Subject: Patrol robot for paved outdoor sites

Hello,

We run security and maintenance rounds on depots, substations and business parks. We need an outdoor wheeled inspection robot. It should drive set routes and stop at set points. There an operator elsewhere looks round through a colour zoom camera and a thermal camera, and talks to people over an intercom. We would take 200 a year.

The ground is paved, with ramps up to 15 degrees and edges up to 50 mm. The robot must keep 1 m/s and turn on the spot between parked cars. Please stay within 950 mm long, 750 mm wide, 1.4 m high wherever the cameras point, and 160 kg. The cameras must sit at least 1 m up, see all round and 80 degrees up and down, and the zoom picture must stay clear in rain. It works outdoors at -10 to 40 °C, sealed to IP64.

Our chargers and spares are 48 V. Plan on 200 W while driving and a patrol shift of 8 hours. The charging dock has two sprung contacts, 72 mm apart and 105 mm above the ground, and the robot backs onto them.

People will be near it. The emergency stop must work without software and halt it within 0.5 m. It must survive 250 N sideways on the camera head, a hand pulling a camera down with 200 N, and an 800 N knock at the front.

We aim to pay 40,000 euros a robot, including its share of tooling. The maker is a special-vehicle firm with machining, sheet metal, welding, painting and assembly. It buys castings, forgings, extrusions, printed, moulded and formed plastics, rubber and electronics as needed.

Regards,
Site operations

The designer's answer:

**What the site asks of four wheels**

I plan on 145 kg, or 356 N a wheel. A 15 degree ramp pulls back with 145 × 9.81 × sin 15° = 368 N. On wheels of 200 mm that is 9.2 N m each.

Turning on the spot is harder, because the tyres scrub sideways. With a friction of 0.6, a track of 524 and a wheelbase of 480, each wheel needs 0.6 × 356 × 240/262 × 0.1 m = 19.6 N m. That sets the motors at 20 N m rated and 50 N m peak.

Steered wheels would avoid the scrub, but they need four more drives and seals. I accept tyre wear and steer by running the two sides at different speeds.

**Motor in the hub or in the body**

At 1.2 m/s and 20 N m, each wheel takes about 240 W. A geared motor in the body would need a sealed shaft and a joint or belt across each moving suspension arm. A gearless outer-rotor motor fits inside the rim instead. Its air gap of 146 × 38 mm works at 2 × 20/(π × 0.146² × 0.038) = 16 kPa.

The tyre's middle lies between the hub's two 6004 bearings. The axle is fixed and hollow, so one 7.5 mm cable leaves through its 9 mm bore. A 20 N m spring-applied brake sits inside the stator.

**Springs, because four rigid wheels rock**

Each wheel hangs on a milled aluminium arm, 120 mm from pivot to axle, with a coil-over damper. The wheel rises 15 mm and drops 10; with 23 mm of rise, a 50 mm edge would strike the belly. The spring is 17 mm short of its free length at 21 N/mm, so it gives 357 N. That is 274 N at the axle, and the wheel's own weight adds about 70 N. A collar makes up the last 12 N and trims the height.

The short rise needs a hard buffer, which takes 9 of the damper's last 11 mm. I estimate 2.8 kN in the damper at full bump, still to be tested. That is 2.15 kN at the wheel. The axle carries it 45 mm outside the arm: 97 N m on a section of 623 mm³, or 155 MPa. Tempered 42CrMo4 yields at 750; fatigue at the flats must still be worked out.

**A steel tub round the battery**

The battery is 48 V and 40 Ah, weighs 21 kg and should lie low. In 270 × 200 × 200 mm it has to be a compact pack, with 178 Wh a litre. A welded tub of 6 mm S235, 310 wide, holds it between two cross shafts with 215 mm clear for a 200 mm pack. Lifting it out from above would mean removing both decks and the mast, so it leaves downward on a gasketed plate. This needs a lift.

Drivers, converters and contactor stand at the tub's ends. Fuses, contactor and rear drivers are reached through a rear door. Two copper contacts at the tail match the dock.

**Eyes for safety at the waist**

Lower and upper bodies are parted by a 40 mm gap. Planar lidars hang in it at two opposite corners, so that together they see all round. A dome lidar at the mast's foot maps. The stop button and both lidars' near fields feed a safety relay. It cuts motor torque, contactor and head drives without the computer, and the brakes close.

**Skins that suit 200 a year**

Injection tools for shells 750 mm long would eat the price aim. The four large skins are therefore thermoformed ABS, 4 mm thick with at least 1 degree of draft, then routed. Only the small side pods and the dome seat are moulded. Lamp housings and radar caps are printed.

ABS grows more than metal. Over 30 K the belt's farthest screw, 419 mm out, moves about 0.8 mm against the aluminium deck. The belt hangs by slots that point to its middle and allow 1.75 mm each way. Steel door and hatch frames are bonded with 1 mm foam tape for the same reason.

**How thick a mast**

A push of 250 N at the tilt axis puts 176 N m on the mast's foot. A 60 × 3 square tube would carry that at 14 MPa, but the intercom needs a window of 72 × 80 mm. An extruded tube of 125 × 4 has room for it and sees 2.5 MPa. Its foot is screwed straight into four posts below the deck. A welded collar seals under the roof, and a tube drains it.

**A head that holds still unpowered**

Pan and tilt have a drive each, of the same pieces: a small stepper, a worm and a 50-tooth bronze wheel, for 2.2 N m. Counting all 9 kg of the head at 112 mm, reaching 60 degrees a second in a quarter second takes 0.5 N m. The rest covers seals and wind. A direct drive would need a brake, but this worm's lead angle of 3.3 degrees locks it.

A hand can pull harder than the teeth like: 200 N at the window, 84 mm ahead of the axis, is 17 N m. Each wheel therefore grips its shaft through a ring that slips at 8 N m. The encoders sit on the shafts, so position is not lost. A slip ring allows endless panning.

The two camera housings are sand cast from one pattern, since a die would not pay at 400 a year. The right one is bored for a wiper.

**How the other pieces are made**

Plates are laser cut and folded, with threads cut in the sheet. Hubs, shafts and rims are turned. Arms, brackets and head plates are milled. Motors, brakes, dampers, bearings, sensors and electronics are bought.

**Cables, assembly and service**

Cables climb inside the waist and mast. The leads to the wheels, the lower shell and the head part at keyed sockets. Chassis and mast are welded first. Wheels, main deck, lower shell, upper deck, mast, upper shell, lid and head follow in that order, then the battery, and last the rear cover and door. A hatch under the lid opens the computer room.

**Check against the brief**

- Size: met. It is 825 of 950 long, 668 of 750 wide over the bumper, and 1,231 of 1,400 high at the worst tilt, where a sun hood's corner stands up. With the wheels further apart, as the side push demands, it becomes 736 wide over the hubs. The tyres then take 860 of the 950 mm of length, so bumper and tail must share the other 90.
- Mass: met as modelled, at the planned 145 kg. Summing the pieces gives nearer 146 without cables, still inside 160. Whether cables and a bigger chassis stay within the last 14 kg must be checked.
- Speed and ramp: met, 1.2 m/s against 1 and 9.2 of 20 N m.
- Turning on the spot: to be tested. The average is within rating only up to a friction of 0.6, and the arms load one diagonal. I estimate 29 to 40 N m there for some seconds, above rated and below peak; dry paving, at 0.8, could make that 53, above both. With track and wheelbase equal, the average becomes 0.6 × 356 × 0.1 = 21 N m, just above rated, and the diagonal comes nearer the peak. The motors must therefore be sized anew, and the test run on the changed chassis.
- 50 mm edges: to be tested. Clearance is 58 mm at rest and 43 with the springs fully closed. When the front wheels stand on a 50 mm edge and the rear ones reach it, the belly is 9 mm higher there, so 43 + 9 - 50 leaves 2 mm. With 23 mm of rise it would strike by 6. Climbing the edge from rest takes 21 N m a wheel and a friction of 0.58 if all four carry alike, but the rear wheels carry more as they climb and need about 0.7; for wet paving, larger wheels must be worked out. The crest of a 15 degree ramp on the longer wheelbase leaves 20 mm at rest and 5 with the springs closed.
- Cameras: met but for the view down. The axis is 1,116 high, and the windows are still above 1 m looking down. Tilt is 90 degrees each way and pan is endless. Steeply down, though, they see the robot's own roof, from about 73 degrees ahead and 46 behind; the buyer must be asked if that will do.
- Clear picture in rain: to be tested. Only the zoom camera has a wiper.
- Eight hours: met in mild weather with a fresh pack, since 1,920 Wh last 9.6 hours at a steady 200 W. A pack of 30 Ah would be 5 kg lighter but last only 7.2. Frost or age can use up the spare 1.6 hours, so a shift at -10 °C and one with a worn pack are still to be tested. At 80% of its capacity it lasts only 7.7, so a larger pack must be considered.
- Stop in 0.5 m: missed down the steepest ramps, and to be tested on wet paving. Stopping unloads the rear tyres, so at a friction of 0.6 the four brakes give about 560 N, not 800. That takes 0.19 m on the level and 0.56 m down the ramp, plus reaction time. Front brakes or downhill speed must change.
- Side push: met from the side on level ground, missed on the steepest ramps. The pan shaft sees 23 MPa and yields at 190. The tipping moment of 279 N m is below the 373 N m that holds the robot down. Standing across a 15 degree ramp, with its mass about 320 mm high, only 242 N m hold it, and it would tip. Facing downhill and pushed from behind, it has only 184, since mast and head, about 15 kg, bring its mass 20 mm forward. Even on the level it has just 313 that way, and less as the springs let it lean, which is too close to 279 to trust. Track and wheelbase must both grow to about 660 mm, with the mass midway between the axles, which holds 336 N m on the ramp; turning will then take more torque.
- Hand on a camera: to be tested. The tilt shaft sees only 17 MPa, but the camera's plate is 2.5 mm thick under the groove for its stop, where its stress must first be calculated. The camera yields until that stop.
- Front knock: met. On the bumper's corner, 160 mm outside its bracket, 800 N gives 129 MPa against a yield of 235.
- 48 V and dock: met, with contacts 72 apart and 105 high.
- IP64 and temperature: to be tested. There are many foam joints. The closed computer room's heat must be worked out, and the pack still lacks the heater it needs for charging in frost.
- Price: not costed, which must precede release. Formed skins, one casting pattern and the same drive on both head axes serve it.
- Worm wheel wear is untested. Each wheel is lapped with its own worm, so the two are replaced as a pair.
- Routes and intercom: to be tested. Their devices are modelled, their software is not.

The wider wheel spacing is not in the model that follows. Tub, cross shafts, wheel arches, lower shell, bumper and tail have to be laid out anew for it. It holds up the robot's release, since 145 kg could fall on someone.

design.py (build123d, millimetres) builds the pieces and their assembly, and ends with product, the parts list, where each made piece names the folder of its shop programs. Its other words: bodies: what moves as one, the first standing still; joins: how the copies of a body hold; joints: a tree, each at 0 in the pose drawn; stops: copies that meet at the end of a range; loops: pins that close a linkage; couples: gears, screws, belts and cables; rolls: how it runs on the floor; springs: their two ends; cables: drawn only; order: each copy with the way it comes from, and how far; show: about six seconds of the product at work; along: threaded on before the wire is fixed; bends: pressed aside as the other moves; yearly: how many are made in a year; spec: the ratings, loads, sizes and flows of such a product; drives: what moves each axis; tools: tool points with their payload. Part 1 of 5:

FILE: design.py
"""Outdoor inspection robot: four hub motors on swing arms, a fixed mast and a pan-tilt head with two cameras."""

import math
from functools import cache

from build123d import *


# ---------------------------------------------------------------- modelling aids
UP, DOWN, LEFT, RIGHT, FORE, AFT = (0, 0, 1), (0, 0, -1), (-1, 0, 0), (1, 0, 0), (0, -1, 0), (0, 1, 0)
SIDES = (-1, 1)
STANDING, HANGING = (Align.CENTER, Align.CENTER, Align.MIN), (Align.CENTER, Align.CENTER, Align.MAX)
PITCH = {2: 0.4, 3: 0.5, 4: 0.7, 5: 0.8, 6: 1, 8: 1.25, 12: 1, 16: 1.5, 25: 1.5}  # ISO metric: coarse for screws, fine from M12 for sockets
CORE = {2: 1.6, 3: 2.5, 4: 3.3, 5: 4.2, 6: 5, 8: 6.8, 12: 11, 16: 14.5, 25: 23.5}  # tap drills
CLEAR = {2: 2.4, 3: 3.4, 4: 4.5, 5: 5.5, 6: 6.6, 8: 9}  # ISO 273 medium
SINK = {3: 6.9, 4: 9.2, 5: 11.4, 6: 13.7}  # countersinks for ISO 10642
LEAD_IN = 0.4
SPACER_D = {3: 6, 4: 8, 5: 10}  # round spacers, by their screws
DOWEL, DOWEL_TIGHT, DOWEL_FREE, REAM_STOCK = (3, 10), 2.99, 3.02, 0.15  # ISO 2338, and its two reamed holes
FOAM = 1.5  # free thickness over gap: a foam seal is squeezed by a third


def sin(degrees):
    return math.sin(math.radians(degrees))


def cos(degrees):
    return math.cos(math.radians(degrees))


def tan(degrees):
    return math.tan(math.radians(degrees))


def at(origin, z=UP, x=None):
    """A place whose z axis points along z."""
    return Location(Plane(origin, x_dir=x, z_dir=z))


def grid(x, y):
    return [(sx * x, sy * y) for sy in SIDES for sx in SIDES]


def ring(diameter, count, start=0):
    return [(diameter / 2 * cos(start + 360 * k / count), diameter / 2 * sin(start + 360 * k / count)) for k in range(count)]


def border(x, y, across, along):
    """Points round a rectangle, so many to a side."""
    return [(x * (2 * i / (across - 1) - 1), y * (2 * j / (along - 1) - 1)) for j in range(along) for i in range(across) if i in (0, across - 1) or j in (0, along - 1)]


def mirrored(half):
    """An outline that is symmetric about its y axis, from its right half."""
    return [*half, *[(-p[0], *p[1:]) for p in reversed(half)]]


def outline(corners, plane=Plane.XY):
    """A sketch through corners (x, y) or (x, y, radius)."""
    turn = sum(a[0] * b[1] - a[1] * b[0] for a, b in zip(corners, [*corners[1:], corners[0]]))
    with BuildSketch() as sketch:
        Polygon(*[p[:2] for p in (corners if turn > 0 else corners[::-1])], align=None)
        for x, y, radius in (p for p in corners if len(p) == 3):
            fillet(sketch.vertices().sort_by_distance((x, y, 0))[0], radius)
    return plane * sketch.sketch


def turned(outside, inside=()):
    """The half section of a round piece. Both lists hold (diameter, z) and rise along z."""
    inside = inside or [(0, outside[0][1]), (0, outside[-1][1])]
    return outline([(d / 2, z) for d, z in (*outside, *reversed(inside))], Plane.XZ)


def bent(line, thickness, radius):
    """The section of bent sheet, in XZ: line is one face of it, and the metal lies to its left."""
    ways = [(Vector(b) - Vector(a)).normalized() for a, b in zip(line, line[1:])]
    near, far = [], []
    for point, a, b in zip(line, [ways[0], *ways], [*ways, ways[-1]]):
        other = Vector(point) + Vector(-a.Y - b.Y, a.X + b.X) * (thickness / (1 + a.dot(b)))
        turn = a.cross(b).Z
        radii = ((), ()) if abs(turn) < 1e-9 else ((radius + thickness,), (radius,))[:: 1 if turn > 0 else -1]
        near.append((*point, *radii[0]))
        far.append((other.X, other.Y, *radii[1]))
    return outline(near + far[::-1], Plane.XZ)


def drill(places, diameter, depth):
    """Holes that run down each place's z axis."""
    with Locations(*places):
        Cylinder(diameter / 2, depth, align=HANGING, mode=Mode.SUBTRACT)


def seat(places, diameter, depth):
    """A bore with a lead-in."""
    drill(places, diameter, depth)
    with Locations(*places):
        Cone(diameter / 2, diameter / 2 + LEAD_IN, LEAD_IN, align=HANGING, mode=Mode.SUBTRACT)


def tap(places, size, depth, blind=False):
    """Threads at their major diameter; under a blind one the tap drill runs on for three pitches."""
    drill(places, size, depth)
    if blind:
        drill(places, CORE[size], depth + 3 * PITCH[size])


def ream(places, diameter, depth):
    """Blind holes for dowels; the pilot drill runs on by 1."""
    drill(places, diameter, depth)
    drill(places, round(diameter) - REAM_STOCK, depth + 1)


def countersink(places, size, depth):
    drill(places, CLEAR[size], depth)
    with Locations(*places):
        Cone(CLEAR[size] / 2, SINK[size] / 2, (SINK[size] - CLEAR[size]) / 2, align=HANGING, mode=Mode.SUBTRACT)


def groove(floor, start, width):
    """Round the outside of a turned piece."""
    revolve(turned(stepped((floor + 10, start, start + width)), stepped((floor, start, start + width))), Axis.Z, mode=Mode.SUBTRACT)


def level(points, z):
    return [(x, y, z) for x, y in points]


def facet(a, b, c):
    """The plane through three points, seen anticlockwise from outside."""
    return Plane(a, z_dir=(Vector(b) - Vector(a)).cross(Vector(c) - Vector(a)))


def both_sides(plane):
    o, n = plane.origin, plane.z_dir
    return [plane, Plane((-o.X, o.Y, o.Z), z_dir=(-n.X, n.Y, n.Z))]


def trim(planes, inset=0):
    """Cuts away what lies beyond each plane, moved in by inset."""
    for plane in planes:
        split(bisect_by=plane.offset(-inset), keep=Keep.BOTTOM)


# ---------------------------------------------------------------- sizes: skin
DRAFT = 1  # of the shells' upright walls, in hollow tools
SHELL_WALL, SHELL_EDGE = 4, 4

LOWER_W, LOWER_R, LOWER_BOTTOM, LOWER_SHOULDER, LOWER_TOP, LOWER_BEVEL = 560, 30, 130, 341, 352, 24
LOWER_L = 750
LOWER_FRONT = at((0, -LOWER_L / 2, LOWER_SHOULDER), (0, -cos(DRAFT), sin(DRAFT)), RIGHT) * Pos(0, -LOWER_SHOULDER)  # y is the height
LOWER_REAR = Rot(0, 0, 180) * LOWER_FRONT
LOWER_FLANKS = [at((s * LOWER_W / 2, 0, LOWER_SHOULDER), (s * cos(DRAFT), 0, sin(DRAFT)), (0, s, 0)) * Pos(0, -LOWER_SHOULDER) for s in SIDES]
BEVEL_ANGLE = math.degrees(math.atan2(LOWER_TOP - LOWER_SHOULDER, LOWER_BEVEL))
STRIP_X, STRIP_L, STRIP_W, STRIP_T, STRIP_GAP = 174, 100, 13, 5, 0.2
STRIPS = [Pos(s * STRIP_X, (LOWER_BEVEL - LOWER_L) / 2 + 1, (LOWER_SHOULDER + LOWER_TOP) / 2 + tan(BEVEL_ANGLE)) * Rot(BEVEL_ANGLE, 0, 0) for s in SIDES]
CAP_X, CAP_Z, CAP_L, CAP_W, CAP_PROUD, CAP_LIP = 175, 318, 52, 27, 3, 2
CAPS = [LOWER_FRONT * Pos(s * CAP_X, CAP_Z) for s in SIDES]
POD_Z, POD_BASE, POD_FACE, POD_H, POD_WALL = 223, (110, 82), (80, 54), 21, 3
POD_SCREWS = [(-44, 0), (44, 0)]
INSIDE_R, GATE = 1, (8, 2)  # of mouldings: inside corners, and the gate's width and depth
PODS = [flank * Pos(0, POD_Z) for flank in LOWER_FLANKS]
SONAR_D, SONAR_L = 22, 18
REAR_SONARS = [LOWER_REAR * Pos(-s * 200, 200) for s in SIDES]
DOOR, DOOR_Z, DOOR_GAP, DOOR_LAP, DOOR_FRAME_T, DOOR_SCREWS = (284, 170), 235, 0.5, 12, 3, grid(135, 55)  # the service door at the rear
TAPE_T, DOOR_TAPE_W = 1, 10  # foam tape bonds each steel frame to its shell, which grows more with heat
DOOR_T = SHELL_WALL + TAPE_T
DOOR_AT = LOWER_REAR * Pos(0, DOOR_Z, -SHELL_WALL)
DOOR_SEAT = DOOR_AT * Pos(0, 0, -TAPE_T)
ARCH_R, ARCH_Z = 107, 122
BOND = 0.1  # glue line

RECESS_TOP, RECESS_HALF_TOP, RECESS_HALF_FOOT, RECESS_R = 296, 181, 226, 22
RECESS_WALL, RECESS_FLANGE, RECESS_DEEP, RECESS_KINK, RECESS_SHALLOW, RECESS_INSET = 3.15, 14, 38, 248, 22, 14
PLINTH_HALF, PLINTH_FOOT, PLINTH_TOP, PLINTH_LIP = 122, 134, 195, 153
RECESS_PLACE = LOWER_FRONT * Pos(0, 0, -SHELL_WALL)  # the panel's z = 0 is the shell's inner face
RECESS_ROOF = facet((0, RECESS_TOP, 0), (1, RECESS_TOP, 0), (0, RECESS_KINK, -RECESS_DEEP))
RECESS_FLOOR = facet((0, RECESS_KINK, -RECESS_DEEP), (1, RECESS_KINK, -RECESS_DEEP), (0, LOWER_BOTTOM, -RECESS_SHALLOW))
PLINTH_CREST, PLINTH_BLEND, RECESS_BLEND = (PLINTH_TOP, -12), 6, 3
PLINTH_FACE = facet((0, PLINTH_LIP, -1), (1, PLINTH_LIP, -1), (0, *PLINTH_CREST))
DEPTH_L, DEPTH_W, DEPTH_BODY, DEPTH_SCREWS = 84, 19, (90, 24, 20), [(-22.5, 0), (22.5, 0)]
DEPTH_PLACES = [at((0, 271, -RECESS_DEEP * (RECESS_TOP - 271) / (RECESS_TOP - RECESS_KINK)), -RECESS_ROOF.z_dir, RIGHT),
                at((0, (PLINTH_TOP + PLINTH_LIP) / 2, (PLINTH_CREST[1] - 1) / 2), PLINTH_FACE.z_dir, RIGHT)]

CORE_PLAN = [(238, 170), (189, 250)]  # the waist core's corner, in the rear right quarter
CORE_T, CORE_BEND, WAIST_GAP = 2, 3, 4  # the gap under the belt holds a foam seal
BELT_W, BELT_L, BELT_R, BELT_BOTTOM, BELT_TOP = 560, 750, 25, 392, 432
BELT_FLOOR, BELT_GAP = BELT_BOTTOM + SHELL_WALL, 4  # the upper shell's skirt is screwed down on a foam seal on the belt's floor
BELT_SEAL_W, BELT_SEAL_INSET, WEEP_D = 10, 6, 5  # rain leaves the gutter outside the seal by weep holes in the belt's sides
WEEP_HOLES = [at((s * BELT_W / 2, y, BELT_FLOOR + WEEP_D / 2 + 1.5), (s, 0, 0)) for s in SIDES for y in (-300, 0, 300)]
SCANNERS = [(229, -260), (-229, 260)]
SCANNER_PORTS = [(x + s * 10, y) for x, y in SCANNERS for s in SIDES]  # for the data cable and the stop output

UPPER_W, UPPER_L, UPPER_R, UPPER_BOTTOM, UPPER_SHOULDER, UPPER_TOP, UPPER_TOP_HALF = 542, 732, 18, BELT_FLOOR + BELT_GAP, 543, 586, 261
BONNET_ANGLE, TAIL_Y = 16.7, 298
BONNET = Pos(0, -UPPER_L / 2, UPPER_SHOULDER) * Rot(BONNET_ANGLE, 0, 0)  # the slope behind the grey front face
UPPER_FRONT = at((0, -UPPER_L / 2, UPPER_SHOULDER), (0, -cos(DRAFT), sin(DRAFT)), RIGHT) * Pos(0, -UPPER_SHOULDER)
RELEASE_AT, SERVICE_AT = (Rot(0, 0, 180) * UPPER_FRONT * Pos(x, 505) for x in (-60, -120))  # the brakes' release button and a socket for 24 V from outside
HATCH_GAP, ROOF_HATCH, ROOF_RIM, ROOF_COVER_T, ROOF_FRAME_T = 2, (380, 310), 20, 2, 4  # the service hatch under the lid
ROOF_AT, ROOF_COVER = Pos(0, 85, UPPER_TOP), [size + 2 * ROOF_RIM for size in ROOF_HATCH]
ROOF_SCREWS, ROOF_PORTS, GROMMET_D = border(*[(size + ROOF_RIM) / 2 for size in ROOF_HATCH], 4, 4), [(-232, 20), (232, 20)], 14
LAMP_X, LAMP_Z, LAMP_L, LAMP_W, LAMP_R, LAMP_T, LAMP_GAP = 175, 503, 100, 29, 4, 5, 0.2
LAMPS = [UPPER_FRONT * Pos(s * LAMP_X, LAMP_Z, -SHELL_WALL) for s in SIDES]
LAMP_BOX, LAMP_SCREWS = (120, 41, 14), [(-54, 0), (54, 0)]
MIC = (6, 5)
MIC_HOLE = MIC[0] + 2 * BOND

LID_TOP, LID_HALF, LID_TOP_HALF, LID_CREASE, LID_REAR = 629, 260, 256, -210, 292
NOSE_Y, NOSE_Z, NOSE_HALF, LID_NOTCH = -361, 561, 98, 67
LID_SLOPE = facet((0, NOSE_Y, NOSE_Z), (1, NOSE_Y, NOSE_Z), (0, LID_CREASE, LID_TOP))
LID_FLANK = facet((LID_HALF, 0, UPPER_TOP), (LID_HALF, 1, UPPER_TOP), (LID_TOP_HALF, 0, LID_TOP))
LID_FACET = facet((100, -279, 569), (LID_HALF, -222, UPPER_TOP), (LID_TOP_HALF, LID_CREASE - 2, LID_TOP))
LID_DRAFT, LID_BLEND = 3, 80
BUTTON_X, BUTTON_Y, BUTTON_HOLE = 197, 170, 22.3  # panel holes to IEC 60947-5-1

MAST_Y, MAST_W, MAST_R, MAST_WALL, MAST_TOP = -190, 125, 15, 4, 961
MAST_FRONT = MAST_Y - MAST_W / 2
CROWN_ROOM, MOUNT, MOUNT_T, PAD_W = 77, (80, 50), 2, 14
MAST_OPENING = mirrored([(MOUNT[0] / 2 + 3, -336, 6), (MOUNT[0] / 2 + 3, MAST_Y - CROWN_ROOM, 6), (CROWN_ROOM, MAST_Y - CROWN_ROOM, 6), (CROWN_ROOM, MAST_Y + CROWN_ROOM, 6)])
# A collar on the mast carries a foam seal under the roof, round the mast's opening
COLLAR_T, COLLAR_GAP, COLLAR_HALF, COLLAR_FRONT, COLLAR_REAR, COLLAR_SEAL_W = 4, 4, 102, 163, -92, 12
COLLAR_DROP, COLLAR_SCREWS = SHELL_WALL + COLLAR_GAP, [(x, MAST_Y + 22 + y) for x, y in grid(84, 42)]
PAD_T = COLLAR_DROP - MOUNT_T
COLLAR_CREASE = MAST_Y + UPPER_L / 2 - (UPPER_TOP - UPPER_SHOULDER) / tan(BONNET_ANGLE) - COLLAR_DROP * tan(BONNET_ANGLE / 2)
COLLAR_TOP, COLLAR_AT = UPPER_TOP - COLLAR_DROP, at((0, MAST_Y, 0), UP, FORE)
COLLAR_LINE = [(COLLAR_FRONT, COLLAR_TOP - (COLLAR_FRONT - COLLAR_CREASE) * tan(BONNET_ANGLE)), (COLLAR_CREASE, COLLAR_TOP), (COLLAR_REAR, COLLAR_TOP)]
DRAIN_XY, DRAIN_D, DRAIN_WALL = (55, -335), 10, 1  # a tube takes rain from the collar's lowest edge out under the belt
DRAIN_L = UPPER_SHOULDER + (DRAIN_XY[1] + UPPER_L / 2) * tan(BONNET_ANGLE) - (COLLAR_DROP + COLLAR_T) / cos(BONNET_ANGLE) - BELT_BOTTOM
DRAIN_AT = Pos(*DRAIN_XY, BELT_BOTTOM)
DRAIN_MOUTH = Pos(0, 0, DRAIN_L) * Rot(BONNET_ANGLE, 0, 0)
SEAT_WALL, SEAT_KINK, SEAT_LIP, SEAT_POCKET, SEAT_FLOOR = 3, 598, (-350, 558), (84, 72), 2
SEAT_HALF, SEAT_FRONT, SEAT_BACK, SEAT_DRAFT, SEAT_POCKET_AT = LID_NOTCH - 0.5, NOSE_Y - 2, MAST_FRONT - 0.5, 0.6, Pos(0, 62)
DOME = BONNET * SEAT_POCKET_AT  # foot of the dome lidar
DOME_D, SEAT_SCREWS, DOME_SCREWS = 44, [(-33, 0), (33, 0)], [(-14, 0), (14, 0)]


# ---------------------------------------------------------------- sizes: running gear
CORNERS = [(-1, -1), (1, -1), (-1, 1), (1, 1)]
TYRE_D, TYRE_FROM, TYRE_TO, HUB_X, HUB_W, HUB_D = 200, 6, 62, 228, 72, 110  # along the axle from the hub's inner face
WHEEL_Y = 240
WHEELS = [at((sx * HUB_X, sy * WHEEL_Y, TYRE_D / 2), (sx, 0, 0), UP) for sx, sy in CORNERS]
RIM_D, RIM_LIP, LIP_T, RIM_WEB, ROTOR_D = 174, 178, 4, 58, 158  # a worn tyre is cut off and a new one stretched on over the outer lip, with the motor shut
SPIGOT_L, COVER_HUB, COVER_END, COVER_ROOM = 4.5, 52, 22, (58, 146)  # the cover is hollowed between hub and spigot for the winding
AIR_GAP_D, STATOR_BORE, STACK_FROM, STACK_L, WINDING, MAGNETS, SLOTS = 146, 110, 15, 38, 4, 30, 27  # 16 kPa in the air gap give 20 N m
MAGNET_T = 2  # the rest of the rotor's ring is back iron
STACK_TO = STACK_FROM + STACK_L
AXLE_D, AXLE_FLATS, AXLE_BORE, AXLE_END, AXLE_COLLAR = 20, 16, 9, -45, (18.5, 28)
WHEEL_BEARING = (20, 42, 12, 27)  # 6004 with clearance C3: bore, outside, width, inner ring. The cover's locates the wheel, the rim's floats on the axle
AXLE_CLIP, COVER_CLIP = (19, 23.5, 1.2, 1.3), (44.5, 36.5, 1.75, 1.85)  # circlips to DIN 471 and DIN 472: groove, free edge, thickness, groove's width
WHEEL_SEAL, RIM_FROM, HUB_O_RING = (20, 35, 5), TYRE_FROM + LIP_T, (154.8, 11, 2.6)  # groove: floor, from, width
CARRIER_WEB, CARRIER_HUB, BRAKE_D, BRAKE_L = (28, 33), 34, 102, 24
CARRIER_ROOM = BRAKE_D + 0.2
BRAKE_HUB, BRAKE_DISC = (55, 8), (86, 51, 4)  # the disc floats on a hexagon: across flats, length; diameter, from, thickness
HUB_SCREWS, BRAKE_SCREWS, DRIVE_SCREWS = ring(166, 6), ring(76, 3, 30), ring(52, 3)
WHEEL_KEY, WHEEL_KEY_Z = (6, 20, 3.5), 40  # key to DIN 6885: width, length, depth in the shaft
WHEEL_RING_D, WHEEL_RING_L, READER_GAP, READER_H, READER_TRACK, READER_HOLES = 60, 6, 0.4, 8.5, 5.5, [(8, -9), (8, 9)]  # magnetic encoder
READER_LIFT = CARRIER_WEB[0] - READER_TRACK - (RIM_FROM + SPIGOT_L + WHEEL_RING_L / 2)  # spacers set the reader over the middle of its ring
WHEEL_READER = at((WHEEL_RING_D / 2 + READER_GAP, 0, CARRIER_WEB[0] - READER_LIFT), DOWN, RIGHT)
LEAD_HOLE, LEAD_HOLE_Z, BRAKE_LEAD, MOTOR_NOTCH = 8, sum(AXLE_COLLAR) / 2, (22, -32), 10
PRESS, GRIP, SLIDE = 0.01, 0.02, 0.01  # a bearing is tight on a worm (k5) or in a housing (N7), and its other ring slides (g6, H7)
TYRE_STRETCH, AXLE_BUSH = 4, (12, 4)
WHEEL_CABLE, PHASE_CORE = 7.5, 2.2  # three phase cores of 1.5 mm2, and twelve of 0.14 for brake and sensors

ARM_X, ARM_W, CAP_BOTTOM = 202, 30, 79
PIVOT_Y, PIVOT_Z, PIVOT_D, BUSH_D, BUSH_FLANGE = 120, 108, 20, 23, 1.5
ARMS = [at((sx * ARM_X, sy * PIVOT_Y, PIVOT_Z), (sy, 0, 0), (0, sy, 0)) for sx, sy in CORNERS]  # x towards the axle, y up
ARM_L, ARM_AXLE_Y, ARM_LUG, LUG_R, FORK_W = WHEEL_Y - PIVOT_Y, TYRE_D / 2 - PIVOT_Z, (92, 32), 12, 16
CLAMP_L, CLAMP_SCREW, CLAMP_GAP = 52, 18, 0.3
ARM_UNDER = ARM_AXLE_Y - AXLE_FLATS / 2 + CLAMP_GAP
CAP_T = (TYRE_D - AXLE_FLATS) / 2 - CAP_BOTTOM
ARM_HUB, ARM_WINDOW, ARM_WINDOW_X, FORK_FLOOR = 20, (44, 14), 50, 18
FLATS = (ARM_X - ARM_W / 2 - HUB_X - 0.1, ARM_X + ARM_W / 2 - HUB_X + 0.1)
DROOP, BUMP = 5, 7  # degrees of the arm; more bump would let a 50 mm edge strike the belly
DAMPER_L, EYE_D, EYE_W, SPRING_FROM, SPRING_L = 160, 10, 15.6, 40, 98
SPRING_WIRE, SPRING_D, SPRING_COILS, SPRING_FREE = 5, 40, 7, 115  # 21 N/mm
SPRING_PILOT, BUFFER = 4, (9.8, 22, 36)  # a buffer grips each damper's rod above the spring's pilot, and takes all but the first 2 mm of the bump stroke: bore, outside, length
DAMPER_Y, DAMPER_Z = PIVOT_Y + ARM_LUG[0], PIVOT_Z + ARM_LUG[1] + DAMPER_L
DAMPERS = [at((sx * ARM_X, sy * DAMPER_Y, DAMPER_Z), UP, (sx, 0, 0)) for sx, sy in CORNERS]


def stroke(angle):
    """How far the damper closes when its arm rises by this angle."""
    x, y = ARM_LUG
    return DAMPER_L - math.hypot(x * cos(angle) - y * sin(angle) - x, DAMPER_L + y - x * sin(angle) - y * cos(angle))


# ---------------------------------------------------------------- sizes: chassis and decks
TUB_T, TUB_BEND, TUB_HALF, TUB_FLANGE, TUB_L, TUB_BOTTOM = 6, 8, 155, 200, 596, 70
DECK_T, DECK_W, DECK_HATCH = 5, 500, (260, 220)
DECK_TOP = LOWER_TOP - SHELL_WALL
EDGE_BREAK = 0.3  # on the free edges of the tub's floor and walls
TUB_TOP, FLOOR = DECK_TOP - DECK_T, TUB_BOTTOM + TUB_T
WALL_LINE = [(-TUB_FLANGE, TUB_TOP - TUB_T), (-TUB_HALF, TUB_TOP - TUB_T), (-TUB_HALF, TUB_BOTTOM)]
BULKHEAD_Y, SHAFT_D, BOSS_D, BOSS_PILOT = 290, 25, 24, 16
HIGH_PORT, REAR_PORTS = 305, [(-36, 105), (36, 105)]  # x, z of the charging leads
# Each lead that leaves the tub, the head or the rear wall parts at a keyed socket: panel thread, coupling thread, the plug's height, and its arm if it is angled
CONNECTORS = {"Sensor": (12, 8, 33, 0), "Depth": (16, 12, 19, 26), "Wheel": (25, 17, 25, 30), "Head": (16, 12, 45, 0), "Service": (16, 12, 14, 0)}
SOCKET_BACK, SOCKET_FACE, SOCKET_DEEP = 10, 3, 7
SERVICE_HOLE = CONNECTORS["Service"][0] + 0.3
RADAR_PORTS, STRIP_PORTS = ([at((s * x, -BULKHEAD_Y, HIGH_PORT), FORE) for s in SIDES] for x in (100, 125))
DEPTH_PORTS = [at((x, -BULKHEAD_Y, z), FORE, LEFT) for x, z in ((75, HIGH_PORT), (50, 160))]
POD_PORTS, SONAR_PORTS = [at((s * TUB_HALF, 0, HIGH_PORT), (s, 0, 0)) for s in SIDES], [at((s * 138, BULKHEAD_Y, DOOR_Z), AFT) for s in SIDES]
WHEEL_PORTS = [at((sx * TUB_HALF, sy * 160, 230), (sx, 0, 0), (0, -sy * sin(20), -cos(20))) for sx, sy in CORNERS]
SIDE_WALLS = [at((s * TUB_HALF, 0, 0), (s, 0, 0), (0, s, 0)) for s in SIDES]  # y is the height
BULKHEADS = [at((0, s * BULKHEAD_Y, 0), (0, s, 0), (-s, 0, 0)) * Pos(0, 0, -TUB_T) for s in SIDES]
REAR_HATCH, REAR_RIM, REAR_COVER_T = (220, 110), 16, 3  # fuses, contactor and rear drivers are reached through it
REAR_AT, REAR_COVER = BULKHEADS[1] * Pos(0, DOOR_Z, TUB_T), [size + 2 * REAR_RIM for size in REAR_HATCH]
REAR_SCREWS = border(*[(size + REAR_RIM) / 2 for size in REAR_HATCH], 3, 3)
FUSE_PANEL, FUSE_PANEL_AT = (2 * (TUB_HALF - TUB_T), 95, 3), at((0, 125, 220), AFT, RIGHT)  # it faces the hatch
DECK_SCREWS, SHELL_SCREWS = grid(186, 75) + grid(186, 222), [(-100, 276), (100, 276)]
BATTERY, BATTERY_SCREWS, BATTERY_Z = (270, 200, 200), [*grid(110, 75)[:3], (90, 75)], TUB_BOTTOM - HATCH_GAP  # it stands on a plate that closes a hatch in the floor
FLOOR_HATCH, HATCH_PLATE, HATCH_T, HATCH_SCREWS = (BATTERY[0] + 4, BATTERY[1] + 4), (2 * (TUB_HALF - TUB_T), 256), 5, border(120, 117, 4, 2)
KEY_PIN, KEY_PIN_XY = (6, 12), (80, 117)  # this dowel and the battery's one offset screw let the pack in one way only
CATCH, CATCH_REACH, CATCH_Y = (44, 16, 5), 10, 140  # two turn buttons hold the plate up while its screws are out
CATCHES = [at((0, s * CATCH_Y, BATTERY_Z - HATCH_T), DOWN, (0, -s, 0)) for s in SIDES]
STAY_Y, STAY_Z, STAY_T, STAY_W, STAY_LEG = 70, 160, 5, 25, 32
STAY_L = LOWER_W / 2 + (LOWER_SHOULDER - STAY_Z) * tan(DRAFT) - SHELL_WALL - TUB_HALF - 0.1
STAY_HOLE, STAY_BACK, STAY_SCREWS = 21, 80, (45, 68)  # the inner leg's screws lie above the outer leg
STAY_LINE = [(0, STAY_BACK), (0, 0), *[(STAY_L + (STAY_HOLE - z) * tan(DRAFT), z) for z in (0, STAY_LEG)]]
STAYS = [at((sx * TUB_HALF, sy * STAY_Y, STAY_Z - STAY_HOLE), UP, (sx, 0, 0)) for sx, sy in CORNERS]
SKIRT_SCREWS = [LOWER_FLANKS[sx > 0] * Pos(sx * sy * STAY_Y, STAY_Z) for sx, sy in CORNERS]
CORE_LINE = [(-CORE_PLAN[0][0], 0), *[(-x, -y) for x, y in CORE_PLAN], *[(x, -y) for x, y in CORE_PLAN[::-1]], (CORE_PLAN[0][0], 0)]

BUMPER_D, BUMPER_Z, BUMPER_HALF, BUMPER_R, BUMPER_TURN, BUMPER_TAIL = 28, 134, 250, 70, 95, 42
BUMPER_Y, BUMPER_WALL, HORN_T, HORN_SCREWS = -416, 2, 5, [(-272, 104), (-272, 160)]
CHARGE_Z, CHARGE_BLOCK, CONTACT, CONTACT_X, CONTACT_SCREW = REAR_PORTS[1][1], (160, 36, 20), (56, 26, 4), REAR_PORTS[1][0], 22
TAIL_END, TOW_EYE, TOW_EYE_Z, TOW_R = 395, 24, 102, 22  # the robot is towed or slung by these eyes and by its bumper
CHARGE_REACH = TAIL_END - CONTACT[2] - CHARGE_BLOCK[2] - BULKHEAD_Y
CHARGE_LINE = mirrored([(94, 0), (94, CHARGE_REACH)])
CHARGE = at((0, BULKHEAD_Y, CHARGE_Z), AFT, RIGHT)
CHARGE_SCREWS, CHARGE_SINK = [(-72, 0), (72, 0)], 10
CONTACTS = [(s * CONTACT_X, 0) for s in SIDES]
CONTACT_SCREWS = [(x + s * CONTACT_SCREW, y) for x, y in CONTACTS for s in SIDES]
STUD_X, LUG_T, LUG_L, LUG_ROOM = 9, 1, 11, GROMMET_D + 2  # a stud clamps the lead's lug to the contact's back, in a slot of the block
STUDS = [(x + STUD_X, y) for x, y in CONTACTS]

POST_D, POST_L = 25, BELT_BOTTOM + SHELL_WALL - DECK_TOP
MAST_SCREWS, FOOT = grid(112, 38), (250, 150, 10)
POSTS = [(x, MAST_Y + y) for x, y in MAST_SCREWS] + [(-120, 190), (120, 190)]
TRAY, TRAY_T, BELT_EDGE_SCREWS = (520, 710), 6, grid(252, 335) + grid(252, 115) + grid(85, 347)
TRAY_TOP = DECK_TOP + POST_L + TRAY_T
PILLARS, PILLAR_D, PILLAR_L = grid(225, 140), 16, UPPER_TOP - SHELL_WALL - TRAY_TOP
LID_SCREW_Z, CLIP_T, CLIP_W = 607, 4, 24
LID_LEAN = math.degrees(math.atan2(LID_HALF - LID_TOP_HALF, LID_TOP - UPPER_TOP))
LID_SCREWS = [at((math.copysign(LID_HALF - (LID_SCREW_Z - UPPER_TOP) * tan(LID_LEAN), x), y, LID_SCREW_Z), (math.copysign(cos(LID_LEAN), x), 0, sin(LID_LEAN))) for x, y in PILLARS]
CLIPS = [at((x, y, UPPER_TOP), UP, (math.copysign(1, x), 0, 0)) for x, y in PILLARS]
CLIP_REACH = LID_HALF - SHELL_WALL / cos(LID_LEAN) - abs(PILLARS[0][0])
CLIP_LINE = [(-10, 0), (CLIP_REACH, 0), (CLIP_REACH - 31 * tan(LID_LEAN), 31)]

# Bought boxes: length, width, height, number of sockets, and where they stand. Each has two ears for M4 screws on its long axis.
EAR, EAR_T = 7, 3
DRIVER, DRIVERS = (110, 80, 34, 6), [Pos(sx * 98, sy * 212, FLOOR) * Rot(0, 0, -90 * sx) for sx, sy in CORNERS]
CONVERTER, CONVERTERS = (100, 42, 32, 2), [Pos(s * 24, -212, FLOOR) * Rot(0, 0, 90) for s in SIDES]
CONTACTOR, CONTACTOR_AT = (52, 44, 58, 3), Pos(0, 235, FLOOR)
FUSE, FUSE_AT = (56, 26, 28, 3), FUSE_PANEL_AT * Pos(0, 25)
BUS, BUS_AT = (170, 30, 22, 9), FUSE_PANEL_AT * Pos(0, -25)
COMPUTER, COMPUTER_AT = (190, 140, 62, 14), Pos(-95, 50, TRAY_TOP)
SWITCH, SWITCH_AT = (120, 60, 28, 9), Pos(-130, 245, TRAY_TOP)
ROUTER, ROUTER_AT = (120, 70, 30, 1), Pos(135, 260, TRAY_TOP)
RELAY, RELAY_AT = (150, 45, 84, 11), Pos(125, 150, TRAY_TOP)
LOWER_BOXES = [*[(DRIVER, p) for p in DRIVERS], *[(CONVERTER, p) for p in CONVERTERS], (CONTACTOR, CONTACTOR_AT)]
UPPER_BOXES = [(COMPUTER, COMPUTER_AT), (SWITCH, SWITCH_AT), (ROUTER, ROUTER_AT), (RELAY, RELAY_AT)]
LOWER_EARS, UPPER_EARS, BUS_EARS = ([place * Pos(s * (size[0] / 2 + EAR), 0, EAR_T) for size, place in boxes for s in SIDES] for boxes in (LOWER_BOXES, UPPER_BOXES, [(FUSE, FUSE_AT), (BUS, BUS_AT)]))
BOARD_T, STANDOFF = 1.6, 8
POWER_BOARD, POWER_BOARD_XY, POWER_BOARD_SCREWS = (178, 80), (125, 45), [*grid(84, 35), (12, -35), (12, 35)]
POWER_BOARD_AT = Pos(*POWER_BOARD_XY, TRAY_TOP + STANDOFF)
POWER_PLUGS = {"supply": (-72, -2), **{name: (24 * k - 48, 28) for k, name in enumerate(("switch", "head", "relay", "head drives", "release", "service"))},
               **{name: (24 * k - 48, -28) for k, name in enumerate(("left strip", "right strip", "left lamp", "right lamp", "fan"))}}
PLUG_H, LAMP_PLUG = 7, (0, 0)
FAN_XY, FAN, FAN_LIFT, FAN_SCREWS = (0, 300), (80, 25), 20, grid(35.75, 35.75)  # it stirs the closed room, whose heat leaves through the shell
SPEAKER_XY, SPEAKER, SPEAKER_SCREWS = (-150, -300), (66, 33), grid(26.5, 26.5)
BREATHER_XY, RISER_XY, RISER_D = (110, -305), (0, -65), 70
VENTS, VENT_D, VENT = (SPEAKER_XY, BREATHER_XY), 64, (36, 5)
VENT_SLOTS = [(x, y + 10 * k) for x, y in VENTS for k in range(-2, 3)]
SCANNER_SCREWS = [(x, y + s * 19) for x, y in SCANNERS for s in SIDES]
# The belt grows more with heat than the deck: it hangs by slots that point to its middle, and its other holes are wide
BELT_HOLES = [(POSTS, POST_D + 2), ([RISER_XY], RISER_D), ([*SCANNER_PORTS, DRAIN_XY], GROMMET_D + 3), (SCANNER_SCREWS, 6)]
BELT_SLOT, BELT_SLOTS = (8.5, CLEAR[5]), [at((x, y, BELT_FLOOR), UP, (x, y, 0)) for x, y in PILLARS + BELT_EDGE_SCREWS]
RADAR, STRAP_T, DEPTH_POST = (30, 14, 9), 4, 12
STRAP_SCREWS = [(s * (DEPTH_BODY[0] + DEPTH_POST + 1) / 2, 0) for s in SIDES]

# ---------------------------------------------------------------- sizes: mast and head
PANEL, PANEL_Z, PANEL_R, PANEL_PROUD = (85, 97), 888, 7, 2
PANEL_SPIGOT, PANEL_T, PANEL_SCREWS = (72, 80), 8, grid(30, 34)
INTERCOM, INTERCOM_WINDOW, INTERCOM_GAP = (70, 78, 5), (61, 66, 20), 1  # a gasket rings its lenses and microphones
INTERCOM_FACE = PANEL_PROUD - PANEL_T - INTERCOM_GAP
PANEL_LENS_X, PANEL_LENS_D, PANEL_SLOT, PANEL_SLOT_Y = 18, 22, (32, 4), 29
PANEL_AT = at((0, MAST_FRONT, PANEL_Z), FORE, RIGHT)
MAST_PORT_Z, MAST_PORT_D, DOME_PORT = 445, 40, 12
MAST_FOOT, MAST_WINDOW = TRAY_TOP + FOOT[2], (PANEL_SPIGOT[0] + 0.4, PANEL_SPIGOT[1] + 0.4, 6)
FLANGE_W, FLANGE_R, FLANGE_SCREWS, CROWN_T, FLANGE_T = 152, 12, grid(64, 64), 10, 6
NECK_D, NECK_FOOT, HEAD_BOTTOM, HEAD_TOP, TILT_Z = 106, MAST_TOP + CROWN_T + FLANGE_T, 1027, 1175, 1116
NECK_L = HEAD_BOTTOM - 1 - NECK_FOOT
NECK_BORE, NECK_SCREWS, PAN_SEAL, PAN_FOOT_T, PAN_FOOT_SCREWS, PAN_PILOT = 72, ring(92, 4, 45), (60, 80, 8), 6, ring(50, 4), 28
HEAD_BEARING, TILT_SEAL = (25, 37, 7, 28.8), (25, 32, 4)  # 6805 with clearance C3
HEAD_SHAFT, HEAD_SHOULDER, HEAD_BORE, PAN_HUB_FROM, PAN_HUB_PILOT, PAN_HUB_SCREWS = 25, 28, 12.5, 990, 42, ring(52, 4, 45)
HEAD_IN, COVER_HALF, HEAD_HALF, COVER_T, COVER_BEND, COVER_GAP = 46, 55, 58, 3, 5, 0.25
HEAD_L, BASE_T = 164, 10
BASE_TOP, BASE_L = HEAD_BOTTOM + BASE_T, HEAD_L - 2 * (COVER_BEND + COVER_T)
# Two like covers wrap the head from front and rear. Each is screwed to a land under the base and to one on the top beam, and squeezes a closed foam seal
COVER_LIP, COVER_SEAL_GAP, COVER_SEAL_W, BEAM_T, BEAM_LAND = 55.5, 2, 8, 10, 11
BASE_LAND, BEAM_W = BASE_L / 2 - COVER_SEAL_W, 2 * (BEAM_LAND + COVER_SEAL_W)
COVER_LINE = [(COVER_LIP, HEAD_BOTTOM), (HEAD_L / 2, HEAD_BOTTOM), (HEAD_L / 2, HEAD_TOP), (COVER_GAP, HEAD_TOP)]
LIP_SCREWS, TOP_SCREWS, BEAM_SCREW_Y, BEAM_SCREW_Z = grid(38, 61), grid(30, 6), 11, 1166
BASE_SCREW_Y, BASE_DOWEL_Y = (-40, 0, 40), (-28, 28)
HEAD = Pos(0, MAST_Y, 0)
# Pan and tilt have a worm drive each, of the same pieces. A station's z is its axis, rising from the plate that holds the bearing; the worm lies at -x
PAN_STATION = HEAD * Pos(0, 0, BASE_TOP)
TILT_STATION = HEAD * at((HEAD_IN, 0, TILT_Z), LEFT, UP)
STATIONS = [PAN_STATION, TILT_STATION]
MODULE, TEETH, WORM_PITCH_D, BACKLASH = 0.8, 50, 14, 0.05
LEAD, WORM_X, WORM_Z = math.pi * MODULE, -(MODULE * TEETH + WORM_PITCH_D) / 2, 22
HELIX = math.degrees(math.atan(MODULE / WORM_PITCH_D))  # 3.3 degrees: the worm locks itself
RING_L, GEAR_HUB_D, GEAR_FROM, GEAR_TO = 9, 33, 17, 27
WAVE, WAVE_ROOM = (25.3, 29, 0.6, 1.4), 0.9  # a wave spring behind a retaining ring preloads each pair of bearings: bore, outside, thickness, free height
HEAD_CLIP = (23.9, 29, 1.2, 1.3)  # groove, outside, thickness, groove's width
RING_FROM = WAVE_ROOM + HEAD_CLIP[2]
CLUTCH = (23.6, 11.5, 10)  # groove for a tolerance ring: floor, from, width. It drives up to 8 N m, and slips before a hand can strip the teeth
WORM_HALF, WORM_TAIL, WORM_NECK, MOTOR_Y = 8, -15, 21, 43
WORM_BEARING = (8, 16, 5, 10.6)  # 688
DISC_SPRING, DISC_ROOM = (8.2, 15.8, 0.4, 0.9), 0.7  # it takes up the worm's end play with 110 N: bore, outside, thickness, free height
WORM_AT = at((WORM_X, 0, WORM_Z), AFT, RIGHT)  # the worm's z runs towards its motor
STEPPER, STEPPER_L, STEPPER_PILOT, STEPPER_SHAFT, STEPPER_SCREWS = 35, 34, 22, (5, 8), grid(13, 13)  # NEMA 14
COUPLING, COUPLING_FROM, COUPLING_BORE_L, COUPLING_ROOM = (12, 14), 26.5, 6, 13.5
COUPLING_SCREWS = (COUPLING_BORE_L / 2, COUPLING[1] - COUPLING_BORE_L / 2)
CHEEK_HALF, CHEEK_T, BRACKET_BASE, BRACKET_H = 10, WORM_BEARING[2] + DISC_ROOM, 6, WORM_Z + STEPPER / 2
BRACKET_SCREWS, BRACKET_DOWELS = ([(WORM_X - 14, s * y) for s in SIDES] for y in (8, 16))  # the dowels hold the centre distance to 0.03
WORM_CAP, WORM_CAP_SCREWS, WORM_CAP_AT = (2 * CHEEK_HALF, 30, 2), [(0, -11.5), (0, 11.5)], at((0, 0, WORM_TAIL - CHEEK_T), DOWN, RIGHT)
STEPPER_AT = at((WORM_X, MOTOR_Y, WORM_Z), FORE, RIGHT)
HEAD_RING_D, TORQUE_ARM_Y, TORQUE_POST, PAN_END = 32, -32, 45, 36
HEAD_READER = Pos(HEAD_RING_D / 2 + READER_GAP, 0)
SHAFT_TOP = BASE_TOP + PAN_END
SIDE_PLATES = [HEAD * at((-HEAD_IN, 0, TILT_Z), RIGHT, UP), TILT_STATION]
STOP_PIN, STOP_R, STOP_SUNK, STOP_GROOVE, TILT_RANGE = (6, 12), 26, 7, (8, 2.5), 90  # a dowel in each side plate stops the tilt two degrees beyond its range
HEAD_BOARD, HEAD_BOARD_SCREWS, HEAD_BOARD_UP, HEAD_BOARD_SLOT = (140, 76), grid(65, 33), 7, HEAD_SHOULDER + 3  # the slot lets it slide off the tilt shaft, to the rear
HEAD_BOARD_AT = HEAD * at((-HEAD_IN + STANDOFF, 0, TILT_Z + HEAD_BOARD_UP), RIGHT, AFT)
HEAD_PLUGS = {"slip ring": (-42, 15), "pan encoder": (-48, -31), "tilt motor": (64, -17), "pan motor": (64, 17), "tilt encoder": (46, 32), "thermal": (-50, 32), "zoom": (-30, 32), "wiper": (30, 32)}

CAMERA_X, CAMERA_OUT, CAMERA_H, CAMERA_R, CAMERA_TAPER, LENS_X, WINDOW_D, BEZEL_D = 61, 156, 108, 10, 6, 112, 70, 76
CAMERA_L, PLATE_T, GASKET_GAP, CASE_WALL, CASE_ROOM_R, CASE_DRAFT = 172, 5, 1, 4.5, 22, 1
CASE_FROM = PLATE_T + GASKET_GAP
CASE_L, LENS_Z = CAMERA_OUT - CAMERA_X - CASE_FROM, LENS_X - CAMERA_X - CASE_FROM
CAMERAS = [HEAD * at((s * CAMERA_X, 0, TILT_Z), (s, 0, 0), (0, s, 0)) for s in SIDES]  # z outward, y up
CASES = [HEAD * at((s * (CAMERA_X + CASE_FROM), 0, TILT_Z), (s, 0, 0), AFT) for s in SIDES]  # the window is at -x
SHAFT_SCREWS, SHAFT_DOWELS, SHELF_SCREWS, HOOD_SCREWS = ring(19, 4, 45), ring(19, 2), [(-35, -19), (35, -19)], [(-50, 0), (50, 0)]
DOWEL_SLOT = 3.6  # a camera plate is centred by its recess and clocked by two dowels in radial slots
CASE_SCREWS, CASE_POST, CASE_BOSS, CASE_SEAT = grid(40, 34.5), (80, 4, 4.5), 16, (8.5, 2)  # each housing is screwed from outside, under its hood, to four posts that set the gasket's gap
CASE_POST_TOP = CASE_POST[0] - GASKET_GAP
SPOT_X, BEZEL_BORE, BEZEL_T, GLASS_T = -CAMERA_L / 2 + 2, 73, 3, 3
WINDOW_AT = at((SPOT_X, 0, LENS_Z), LEFT, UP)
SHELF_Y, SHELF_T, SHELF_W, BLOCK_SCREWS = -28, 2, 96, [(0, -25), (0, 25)]
SHELF_LINE = [(0, -13), (0, SHELF_Y - SHELF_T), (66, SHELF_Y - SHELF_T)]
HOOD_T, HOOD_L, CASE_EDGE = 1.5, 200, 6
HOOD_TOP = CAMERA_H / 2 + HOOD_T / cos(CAMERA_TAPER)
HOOD_LINE = [(CASE_L + HOOD_T, -40), (CASE_L + HOOD_T, HOOD_TOP - (CASE_L + HOOD_T) * tan(CAMERA_TAPER)), (-CASE_FROM, HOOD_TOP + CASE_FROM * tan(CAMERA_TAPER))]
WIPER_PIVOT, WIPER_SWEEP, WIPER_BORE = (-38, 8.5), 75, 10  # the blade parks upright, on the bezel
WIPER_T, WIPER_W, WIPER_EYE, WIPER_REACH, WIPER_CRANK, BLADE_L = 0.5, 4.5, 11, 46, 2.5, 68
WIPER_FREE = 4  # degrees; the arm is a leaf spring that presses the blade on with 0.9 N
WIPER_LINE = [(-WIPER_EYE / 2, 0), (9, 0), (WIPER_REACH - 10, -WIPER_CRANK), (WIPER_REACH + 4, -WIPER_CRANK)]
WIPER_IN_CASE = at((SPOT_X, *WIPER_PIVOT), LEFT, UP)
WIPER_AT = CASES[1] * WIPER_IN_CASE
WIPER_ARM_Z, BLADE_LIP, BLADE_BACK = BEZEL_T + 8, BEZEL_T + 2, BEZEL_T + 4
SADDLE_TOP = WIPER_ARM_Z - WIPER_CRANK
HOODS = [HEAD * at((s * (CAMERA_X + CASE_FROM), 0, TILT_Z), UP, (s, 0, 0)) for s in SIDES]
SHELVES = [HEAD * at((s * (CAMERA_X + PLATE_T), 0, TILT_Z), UP, (s, 0, 0)) for s in SIDES]
BLOCKS = [HEAD * Pos(s * LENS_X, 0, TILT_Z + SHELF_Y) for s in SIDES]


# ---------------------------------------------------------------- skin
def drafted(width, length, radius, z, z0, z1, inset=0, lean=DRAFT):
    """A block with round corners from z0 to z1. It has these sizes at height z, and its walls lean in."""
    grow = (z - z0) * tan(lean) - inset / cos(lean)
    with BuildPart() as block:
        with BuildSketch(Plane.XY.offset(z0)):
            RectangleRounded(width + 2 * grow, length + 2 * grow, radius + grow)
        extrude(amount=z1 - z0, taper=lean)
    return block.part


def lower_body(inset=0, below=0):
    drop = inset * (cos(DRAFT) - sin(BEVEL_ANGLE)) / cos(BEVEL_ANGLE + DRAFT)
    with BuildPart() as body:
        add(drafted(LOWER_W, LOWER_L, LOWER_R, LOWER_SHOULDER, LOWER_BOTTOM - below, LOWER_SHOULDER - drop, inset))
        extrude(body.faces().sort_by(Axis.Z)[-1], LOWER_TOP - inset - LOWER_SHOULDER + drop, taper=90 - BEVEL_ANGLE)
        fillet(body.edges().filter_by_position(Axis.Z, LOWER_SHOULDER - drop - 0.1, LOWER_SHOULDER - drop + 0.1), SHELL_WALL + 3 - inset)
    return body.part


def core_plan(grow):
    quarter = [(x + grow, y + grow, 8) for x, y in CORE_PLAN]
    return outline(mirrored([*[(x, -y, r) for x, y, r in quarter[::-1]], *quarter]))


def recess_plan(grow=0, below=10):
    flare = (RECESS_HALF_FOOT - RECESS_HALF_TOP) / (RECESS_TOP - LOWER_BOTTOM)
    return outline(mirrored([(RECESS_HALF_FOOT + below * flare + grow, LOWER_BOTTOM - below), (RECESS_HALF_TOP + grow * (1 - flare), RECESS_TOP + grow, RECESS_R + grow)]))


def arch_plan(y):
    return outline([(y - ARCH_R, LOWER_BOTTOM - 30), (y + ARCH_R, LOWER_BOTTOM - 30), (y + ARCH_R, ARCH_Z + ARCH_R, ARCH_R - 5), (y - ARCH_R, ARCH_Z + ARCH_R, ARCH_R - 5)])


def door_plan(grow=0):
    with BuildSketch() as plan:
        RectangleRounded(DOOR[0] + 2 * grow, DOOR[1] + 2 * grow, DOOR_LAP + 4 + grow)
    return plan.sketch

def make_lower_shell():
    with BuildPart() as shell:
        add(lower_body())
        add(lower_body(SHELL_WALL, 1), mode=Mode.SUBTRACT)
        extrude(Pos(0, 0, LOWER_TOP) * core_plan(1), -10, mode=Mode.SUBTRACT)
        extrude(LOWER_FRONT * recess_plan(), 8, both=True, mode=Mode.SUBTRACT)
        for flank in LOWER_FLANKS:
            for s in SIDES:
                extrude(flank * arch_plan(s * WHEEL_Y), 8, both=True, mode=Mode.SUBTRACT)
        with BuildSketch(*CAPS):
            SlotOverall(CAP_L - 2 * CAP_LIP, CAP_W - 2 * CAP_LIP)
        extrude(amount=8, both=True, mode=Mode.SUBTRACT)
        with BuildSketch(*STRIPS):
            SlotOverall(STRIP_L + 2 * STRIP_GAP, STRIP_W + 2 * STRIP_GAP)
        extrude(amount=6, both=True, mode=Mode.SUBTRACT)
        drill([pod * Pos(0, 0, 1) for pod in PODS], 12, 8)  # for the sonar's cable
        drill([pod * Pos(*p, 1) for pod in PODS for p in POD_SCREWS], CLEAR[3], 8)
        drill([place * Pos(0, 0, 1) for place in SKIRT_SCREWS], CLEAR[5], 8)
        drill(level(SHELL_SCREWS, LOWER_TOP), CLEAR[5], 8)
        extrude(DOOR_AT * door_plan(DOOR_GAP), 8, both=True, mode=Mode.SUBTRACT)
        drill([place * Pos(0, 0, 1) for place in REAR_SONARS], SONAR_D + 2 * BOND, 8)
    return shell.part


def make_service_door():
    with BuildPart() as door:
        extrude(door_plan(), DOOR_T)
        drill(level(DOOR_SCREWS, DOOR_T), CLEAR[4], DOOR_T)
    return door.part


def make_door_frame():
    """Bonded behind the door's opening."""
    with BuildPart() as frame:
        extrude(door_plan(DOOR_LAP), DOOR_FRAME_T)
        extrude(door_plan(-DOOR_LAP), DOOR_FRAME_T, mode=Mode.SUBTRACT)
        tap(level(DOOR_SCREWS, DOOR_FRAME_T), 4, DOOR_FRAME_T)
    return frame.part


def make_door_tape():
    with BuildPart() as tape:
        extrude(door_plan(DOOR_LAP), TAPE_T)
        extrude(door_plan(DOOR_LAP - DOOR_TAPE_W), TAPE_T, mode=Mode.SUBTRACT)
    return tape.part


def recess_room():
    """The hollow in front of the recess panel."""
    cheek = facet((RECESS_HALF_TOP, RECESS_TOP, 0), (RECESS_HALF_FOOT, LOWER_BOTTOM, 0), (RECESS_HALF_FOOT - RECESS_INSET, LOWER_BOTTOM, -RECESS_DEEP))
    with BuildPart() as plinth:
        with Locations((0, PLINTH_LIP, 0)):
            Box(400, 200, 60, align=HANGING)
        trim([PLINTH_FACE, facet((0, *PLINTH_CREST), (1, *PLINTH_CREST), (0, PLINTH_TOP + 1, PLINTH_CREST[1] - 5)),
              facet((0, LOWER_BOTTOM, -RECESS_SHALLOW - 6), (1, LOWER_BOTTOM, -RECESS_SHALLOW - 6), (0, PLINTH_LIP, -1)),
              *both_sides(facet((PLINTH_HALF, *PLINTH_CREST), (PLINTH_HALF, PLINTH_LIP, -1), (PLINTH_FOOT, PLINTH_LIP, -RECESS_SHALLOW - 4)))])
        fillet([e for e in plinth.edges() if e.center().Z > -59], PLINTH_BLEND)
    with BuildPart() as room:
        with Locations((0, LOWER_BOTTOM - 20, 6)):
            Box(600, 250, 60, align=(Align.CENTER, Align.MIN, Align.MAX))
        trim([RECESS_ROOF, RECESS_FLOOR, *both_sides(cheek)])
        fillet([e for e in room.edges() if abs(e.center().X) > 150 and RECESS_KINK + 10 < e.center().Y < RECESS_TOP], RECESS_R)
        fillet(room.edges().filter_by(Axis.X).sort_by(Axis.Z)[0], RECESS_BLEND)
        add(plinth.part, mode=Mode.SUBTRACT)
    return room.part


def make_recess_panel():
    room = recess_room()
    with BuildPart() as panel:
        add(room)
        offset(amount=RECESS_WALL)
        extrude(recess_plan(RECESS_FLANGE), -RECESS_WALL)
        add(room, mode=Mode.SUBTRACT)
        trim([Plane.XY, Plane.XZ.offset(-LOWER_BOTTOM)])
        with BuildSketch(*DEPTH_PLACES):
            SlotOverall(DEPTH_L + 0.6, DEPTH_W + 0.6)
        extrude(amount=RECESS_WALL + 1, both=True, mode=Mode.SUBTRACT)
    return panel.part


def belt_body(inset=0, above=0):
    with BuildPart() as body:
        add(drafted(BELT_W, BELT_L, BELT_R, BELT_TOP, BELT_BOTTOM + inset, BELT_TOP + above, inset, -DRAFT))
        fillet(body.edges().group_by(Axis.Z)[0], SHELL_WALL + 1 - inset)
    return body.part


def make_belt():
    with BuildPart() as belt:
        add(belt_body())
        add(belt_body(SHELL_WALL, 1), mode=Mode.SUBTRACT)
        for places, diameter in BELT_HOLES:
            drill(level(places, BELT_FLOOR), diameter, SHELL_WALL)
        drill(WEEP_HOLES, WEEP_D, SHELL_WALL + 1)
        with BuildSketch(Plane.XY.offset(BELT_FLOOR)):
            with Locations(*VENT_SLOTS):
                SlotOverall(*VENT)
        extrude(amount=-SHELL_WALL, mode=Mode.SUBTRACT)
        with BuildSketch(*BELT_SLOTS):
            SlotOverall(*BELT_SLOT)
        extrude(amount=-SHELL_WALL, mode=Mode.SUBTRACT)
    return belt.part


def upper_body(inset=0, below=0):
    with BuildPart() as body:
        add(drafted(UPPER_W, UPPER_L, UPPER_R, UPPER_SHOULDER, UPPER_BOTTOM - below, UPPER_TOP + 20, inset))
        trim([Plane(BONNET), Plane.XY.offset(UPPER_TOP), facet((0, UPPER_L / 2, UPPER_SHOULDER), (-1, UPPER_L / 2, UPPER_SHOULDER), (0, TAIL_Y, UPPER_TOP)),
              *both_sides(facet((UPPER_W / 2, 0, UPPER_SHOULDER), (UPPER_W / 2, 1, UPPER_SHOULDER), (UPPER_TOP_HALF, 0, UPPER_TOP)))], inset)
        if not inset:
            roof = [face for face in body.faces() if face.normal_at().Z > 0.6]
            fillet([e for face in roof for e in face.edges() if sum(e in other.edges() for other in roof) == 1], SHELL_EDGE - 1)
    return body.part


def make_upper_shell():
    with BuildPart() as shell:
        add(upper_body())
        add(upper_body(SHELL_WALL, 1), mode=Mode.SUBTRACT)
        extrude(outline(MAST_OPENING, Plane.XY.offset(UPPER_TOP)), UPPER_SHOULDER - UPPER_TOP - SHELL_WALL, mode=Mode.SUBTRACT)
        with BuildSketch(ROOF_AT):
            RectangleRounded(*ROOF_HATCH, 12)
        extrude(amount=-8, mode=Mode.SUBTRACT)
        with BuildSketch(*LAMPS):
            RectangleRounded(LAMP_L + 2 * LAMP_GAP, LAMP_W + 2 * LAMP_GAP, LAMP_R + LAMP_GAP)
        extrude(amount=6, both=True, mode=Mode.SUBTRACT)
        drill([UPPER_FRONT * Pos(0, LAMP_Z, 1)], MIC_HOLE, 8)
        drill([*level(PILLARS + COLLAR_SCREWS, UPPER_TOP), *[ROOF_AT * Pos(p) for p in ROOF_SCREWS]], CLEAR[5], 8)
        drill(level(ROOF_PORTS, UPPER_TOP), GROMMET_D, 8)
        drill([RELEASE_AT * Pos(0, 0, 1)], BUTTON_HOLE, 8)
        drill([SERVICE_AT * Pos(0, 0, 1)], SERVICE_HOLE, 8)
    return shell.part


def lid_body(inset=0, below=0):
    foot = UPPER_SHOULDER - below
    with BuildPart() as nose:
        with Locations((0, LID_CREASE, foot)):
            Box(300, 200, LID_TOP - inset - foot, align=(Align.CENTER, Align.MAX, Align.MIN))
        trim([LID_SLOPE, Plane((0, NOSE_Y, NOSE_Z), z_dir=(0, -cos(LID_DRAFT), sin(LID_DRAFT))), *both_sides(Plane((NOSE_HALF, 0, NOSE_Z), z_dir=(cos(DRAFT), 0, sin(DRAFT))))], inset)
    with BuildPart() as body:
        with Locations((0, 0, foot)):
            Box(UPPER_W, UPPER_L, LID_TOP - inset - foot, align=STANDING)
        trim([LID_SLOPE, Plane((0, LID_REAR, UPPER_TOP), z_dir=(0, cos(10), sin(10))), *both_sides(LID_FLANK), *both_sides(LID_FACET)], inset)
        add(nose.part)
        upright = [e for e in body.edges() if abs((e % 0.5).Z) > 0.8]
        fillet([e for e in upright if e.center().Y > LID_REAR - 20], 16 - inset)
        fillet([e for e in upright if abs(e.center().X) < NOSE_HALF + 5 and e.center().Y > NOSE_Y + 30], SHELL_EDGE + inset)
        fillet([e for e in body.edges() if abs((e % 0.5).Z) > 0.8 and (e.center().Y < NOSE_Y + 10 or abs(e.center().X) > LID_HALF - 20 and e.center().Y < 0)], SHELL_EDGE + 1 - inset)
        fillet(body.edges().filter_by(Axis.X).sort_by_distance((0, LID_CREASE, LID_TOP))[0], LID_BLEND - inset)
        if not inset:
            skirt = [face for face in body.faces() if 0 < face.normal_at().Z < 0.5]
            fillet([e for face in skirt for e in face.edges() if abs((e % 0.5).Z) < 0.8 and e.center().Z > foot + 1], SHELL_EDGE - 1)
    return body.part


def lid_notch():
    hug = MAST_W / 2 + 1
    return outline(mirrored([(LID_NOTCH, NOSE_Y - 20), (LID_NOTCH, MAST_FRONT), (hug, MAST_FRONT + 20), (hug, MAST_Y + hug, MAST_R + 1)]))


def make_lid():
    with BuildPart() as lid:
        add(lid_body())
        add(lid_body(SHELL_WALL, 1), mode=Mode.SUBTRACT)
        with BuildPart(mode=Mode.SUBTRACT):  # the rim lies on the upper shell
            with Locations((0, 0, UPPER_TOP)):
                Box(UPPER_W + 20, UPPER_L + 20, 100, align=HANGING)
            trim([Plane(BONNET)])
        extrude(Pos(0, 0, LID_TOP) * lid_notch(), -100, mode=Mode.SUBTRACT)
        drill([(s * BUTTON_X, BUTTON_Y, LID_TOP) for s in SIDES], BUTTON_HOLE, 8)
        countersink(LID_SCREWS, 4, 6)
    return lid.part


def seat_slab(corners, half, lean=SEAT_DRAFT):
    """A side view (y, z of the robot) as a solid that stands on the bonnet, with drafted flanks."""
    with BuildPart() as slab:
        extrude(BONNET.inverse() * outline(corners, Plane.YZ), half + 5, both=True)
        trim([Plane.XY.rotated((180, 0, 0)), *both_sides(Plane((half, 0, 0), z_dir=(cos(lean), 0, sin(lean))))])
    return slab.part
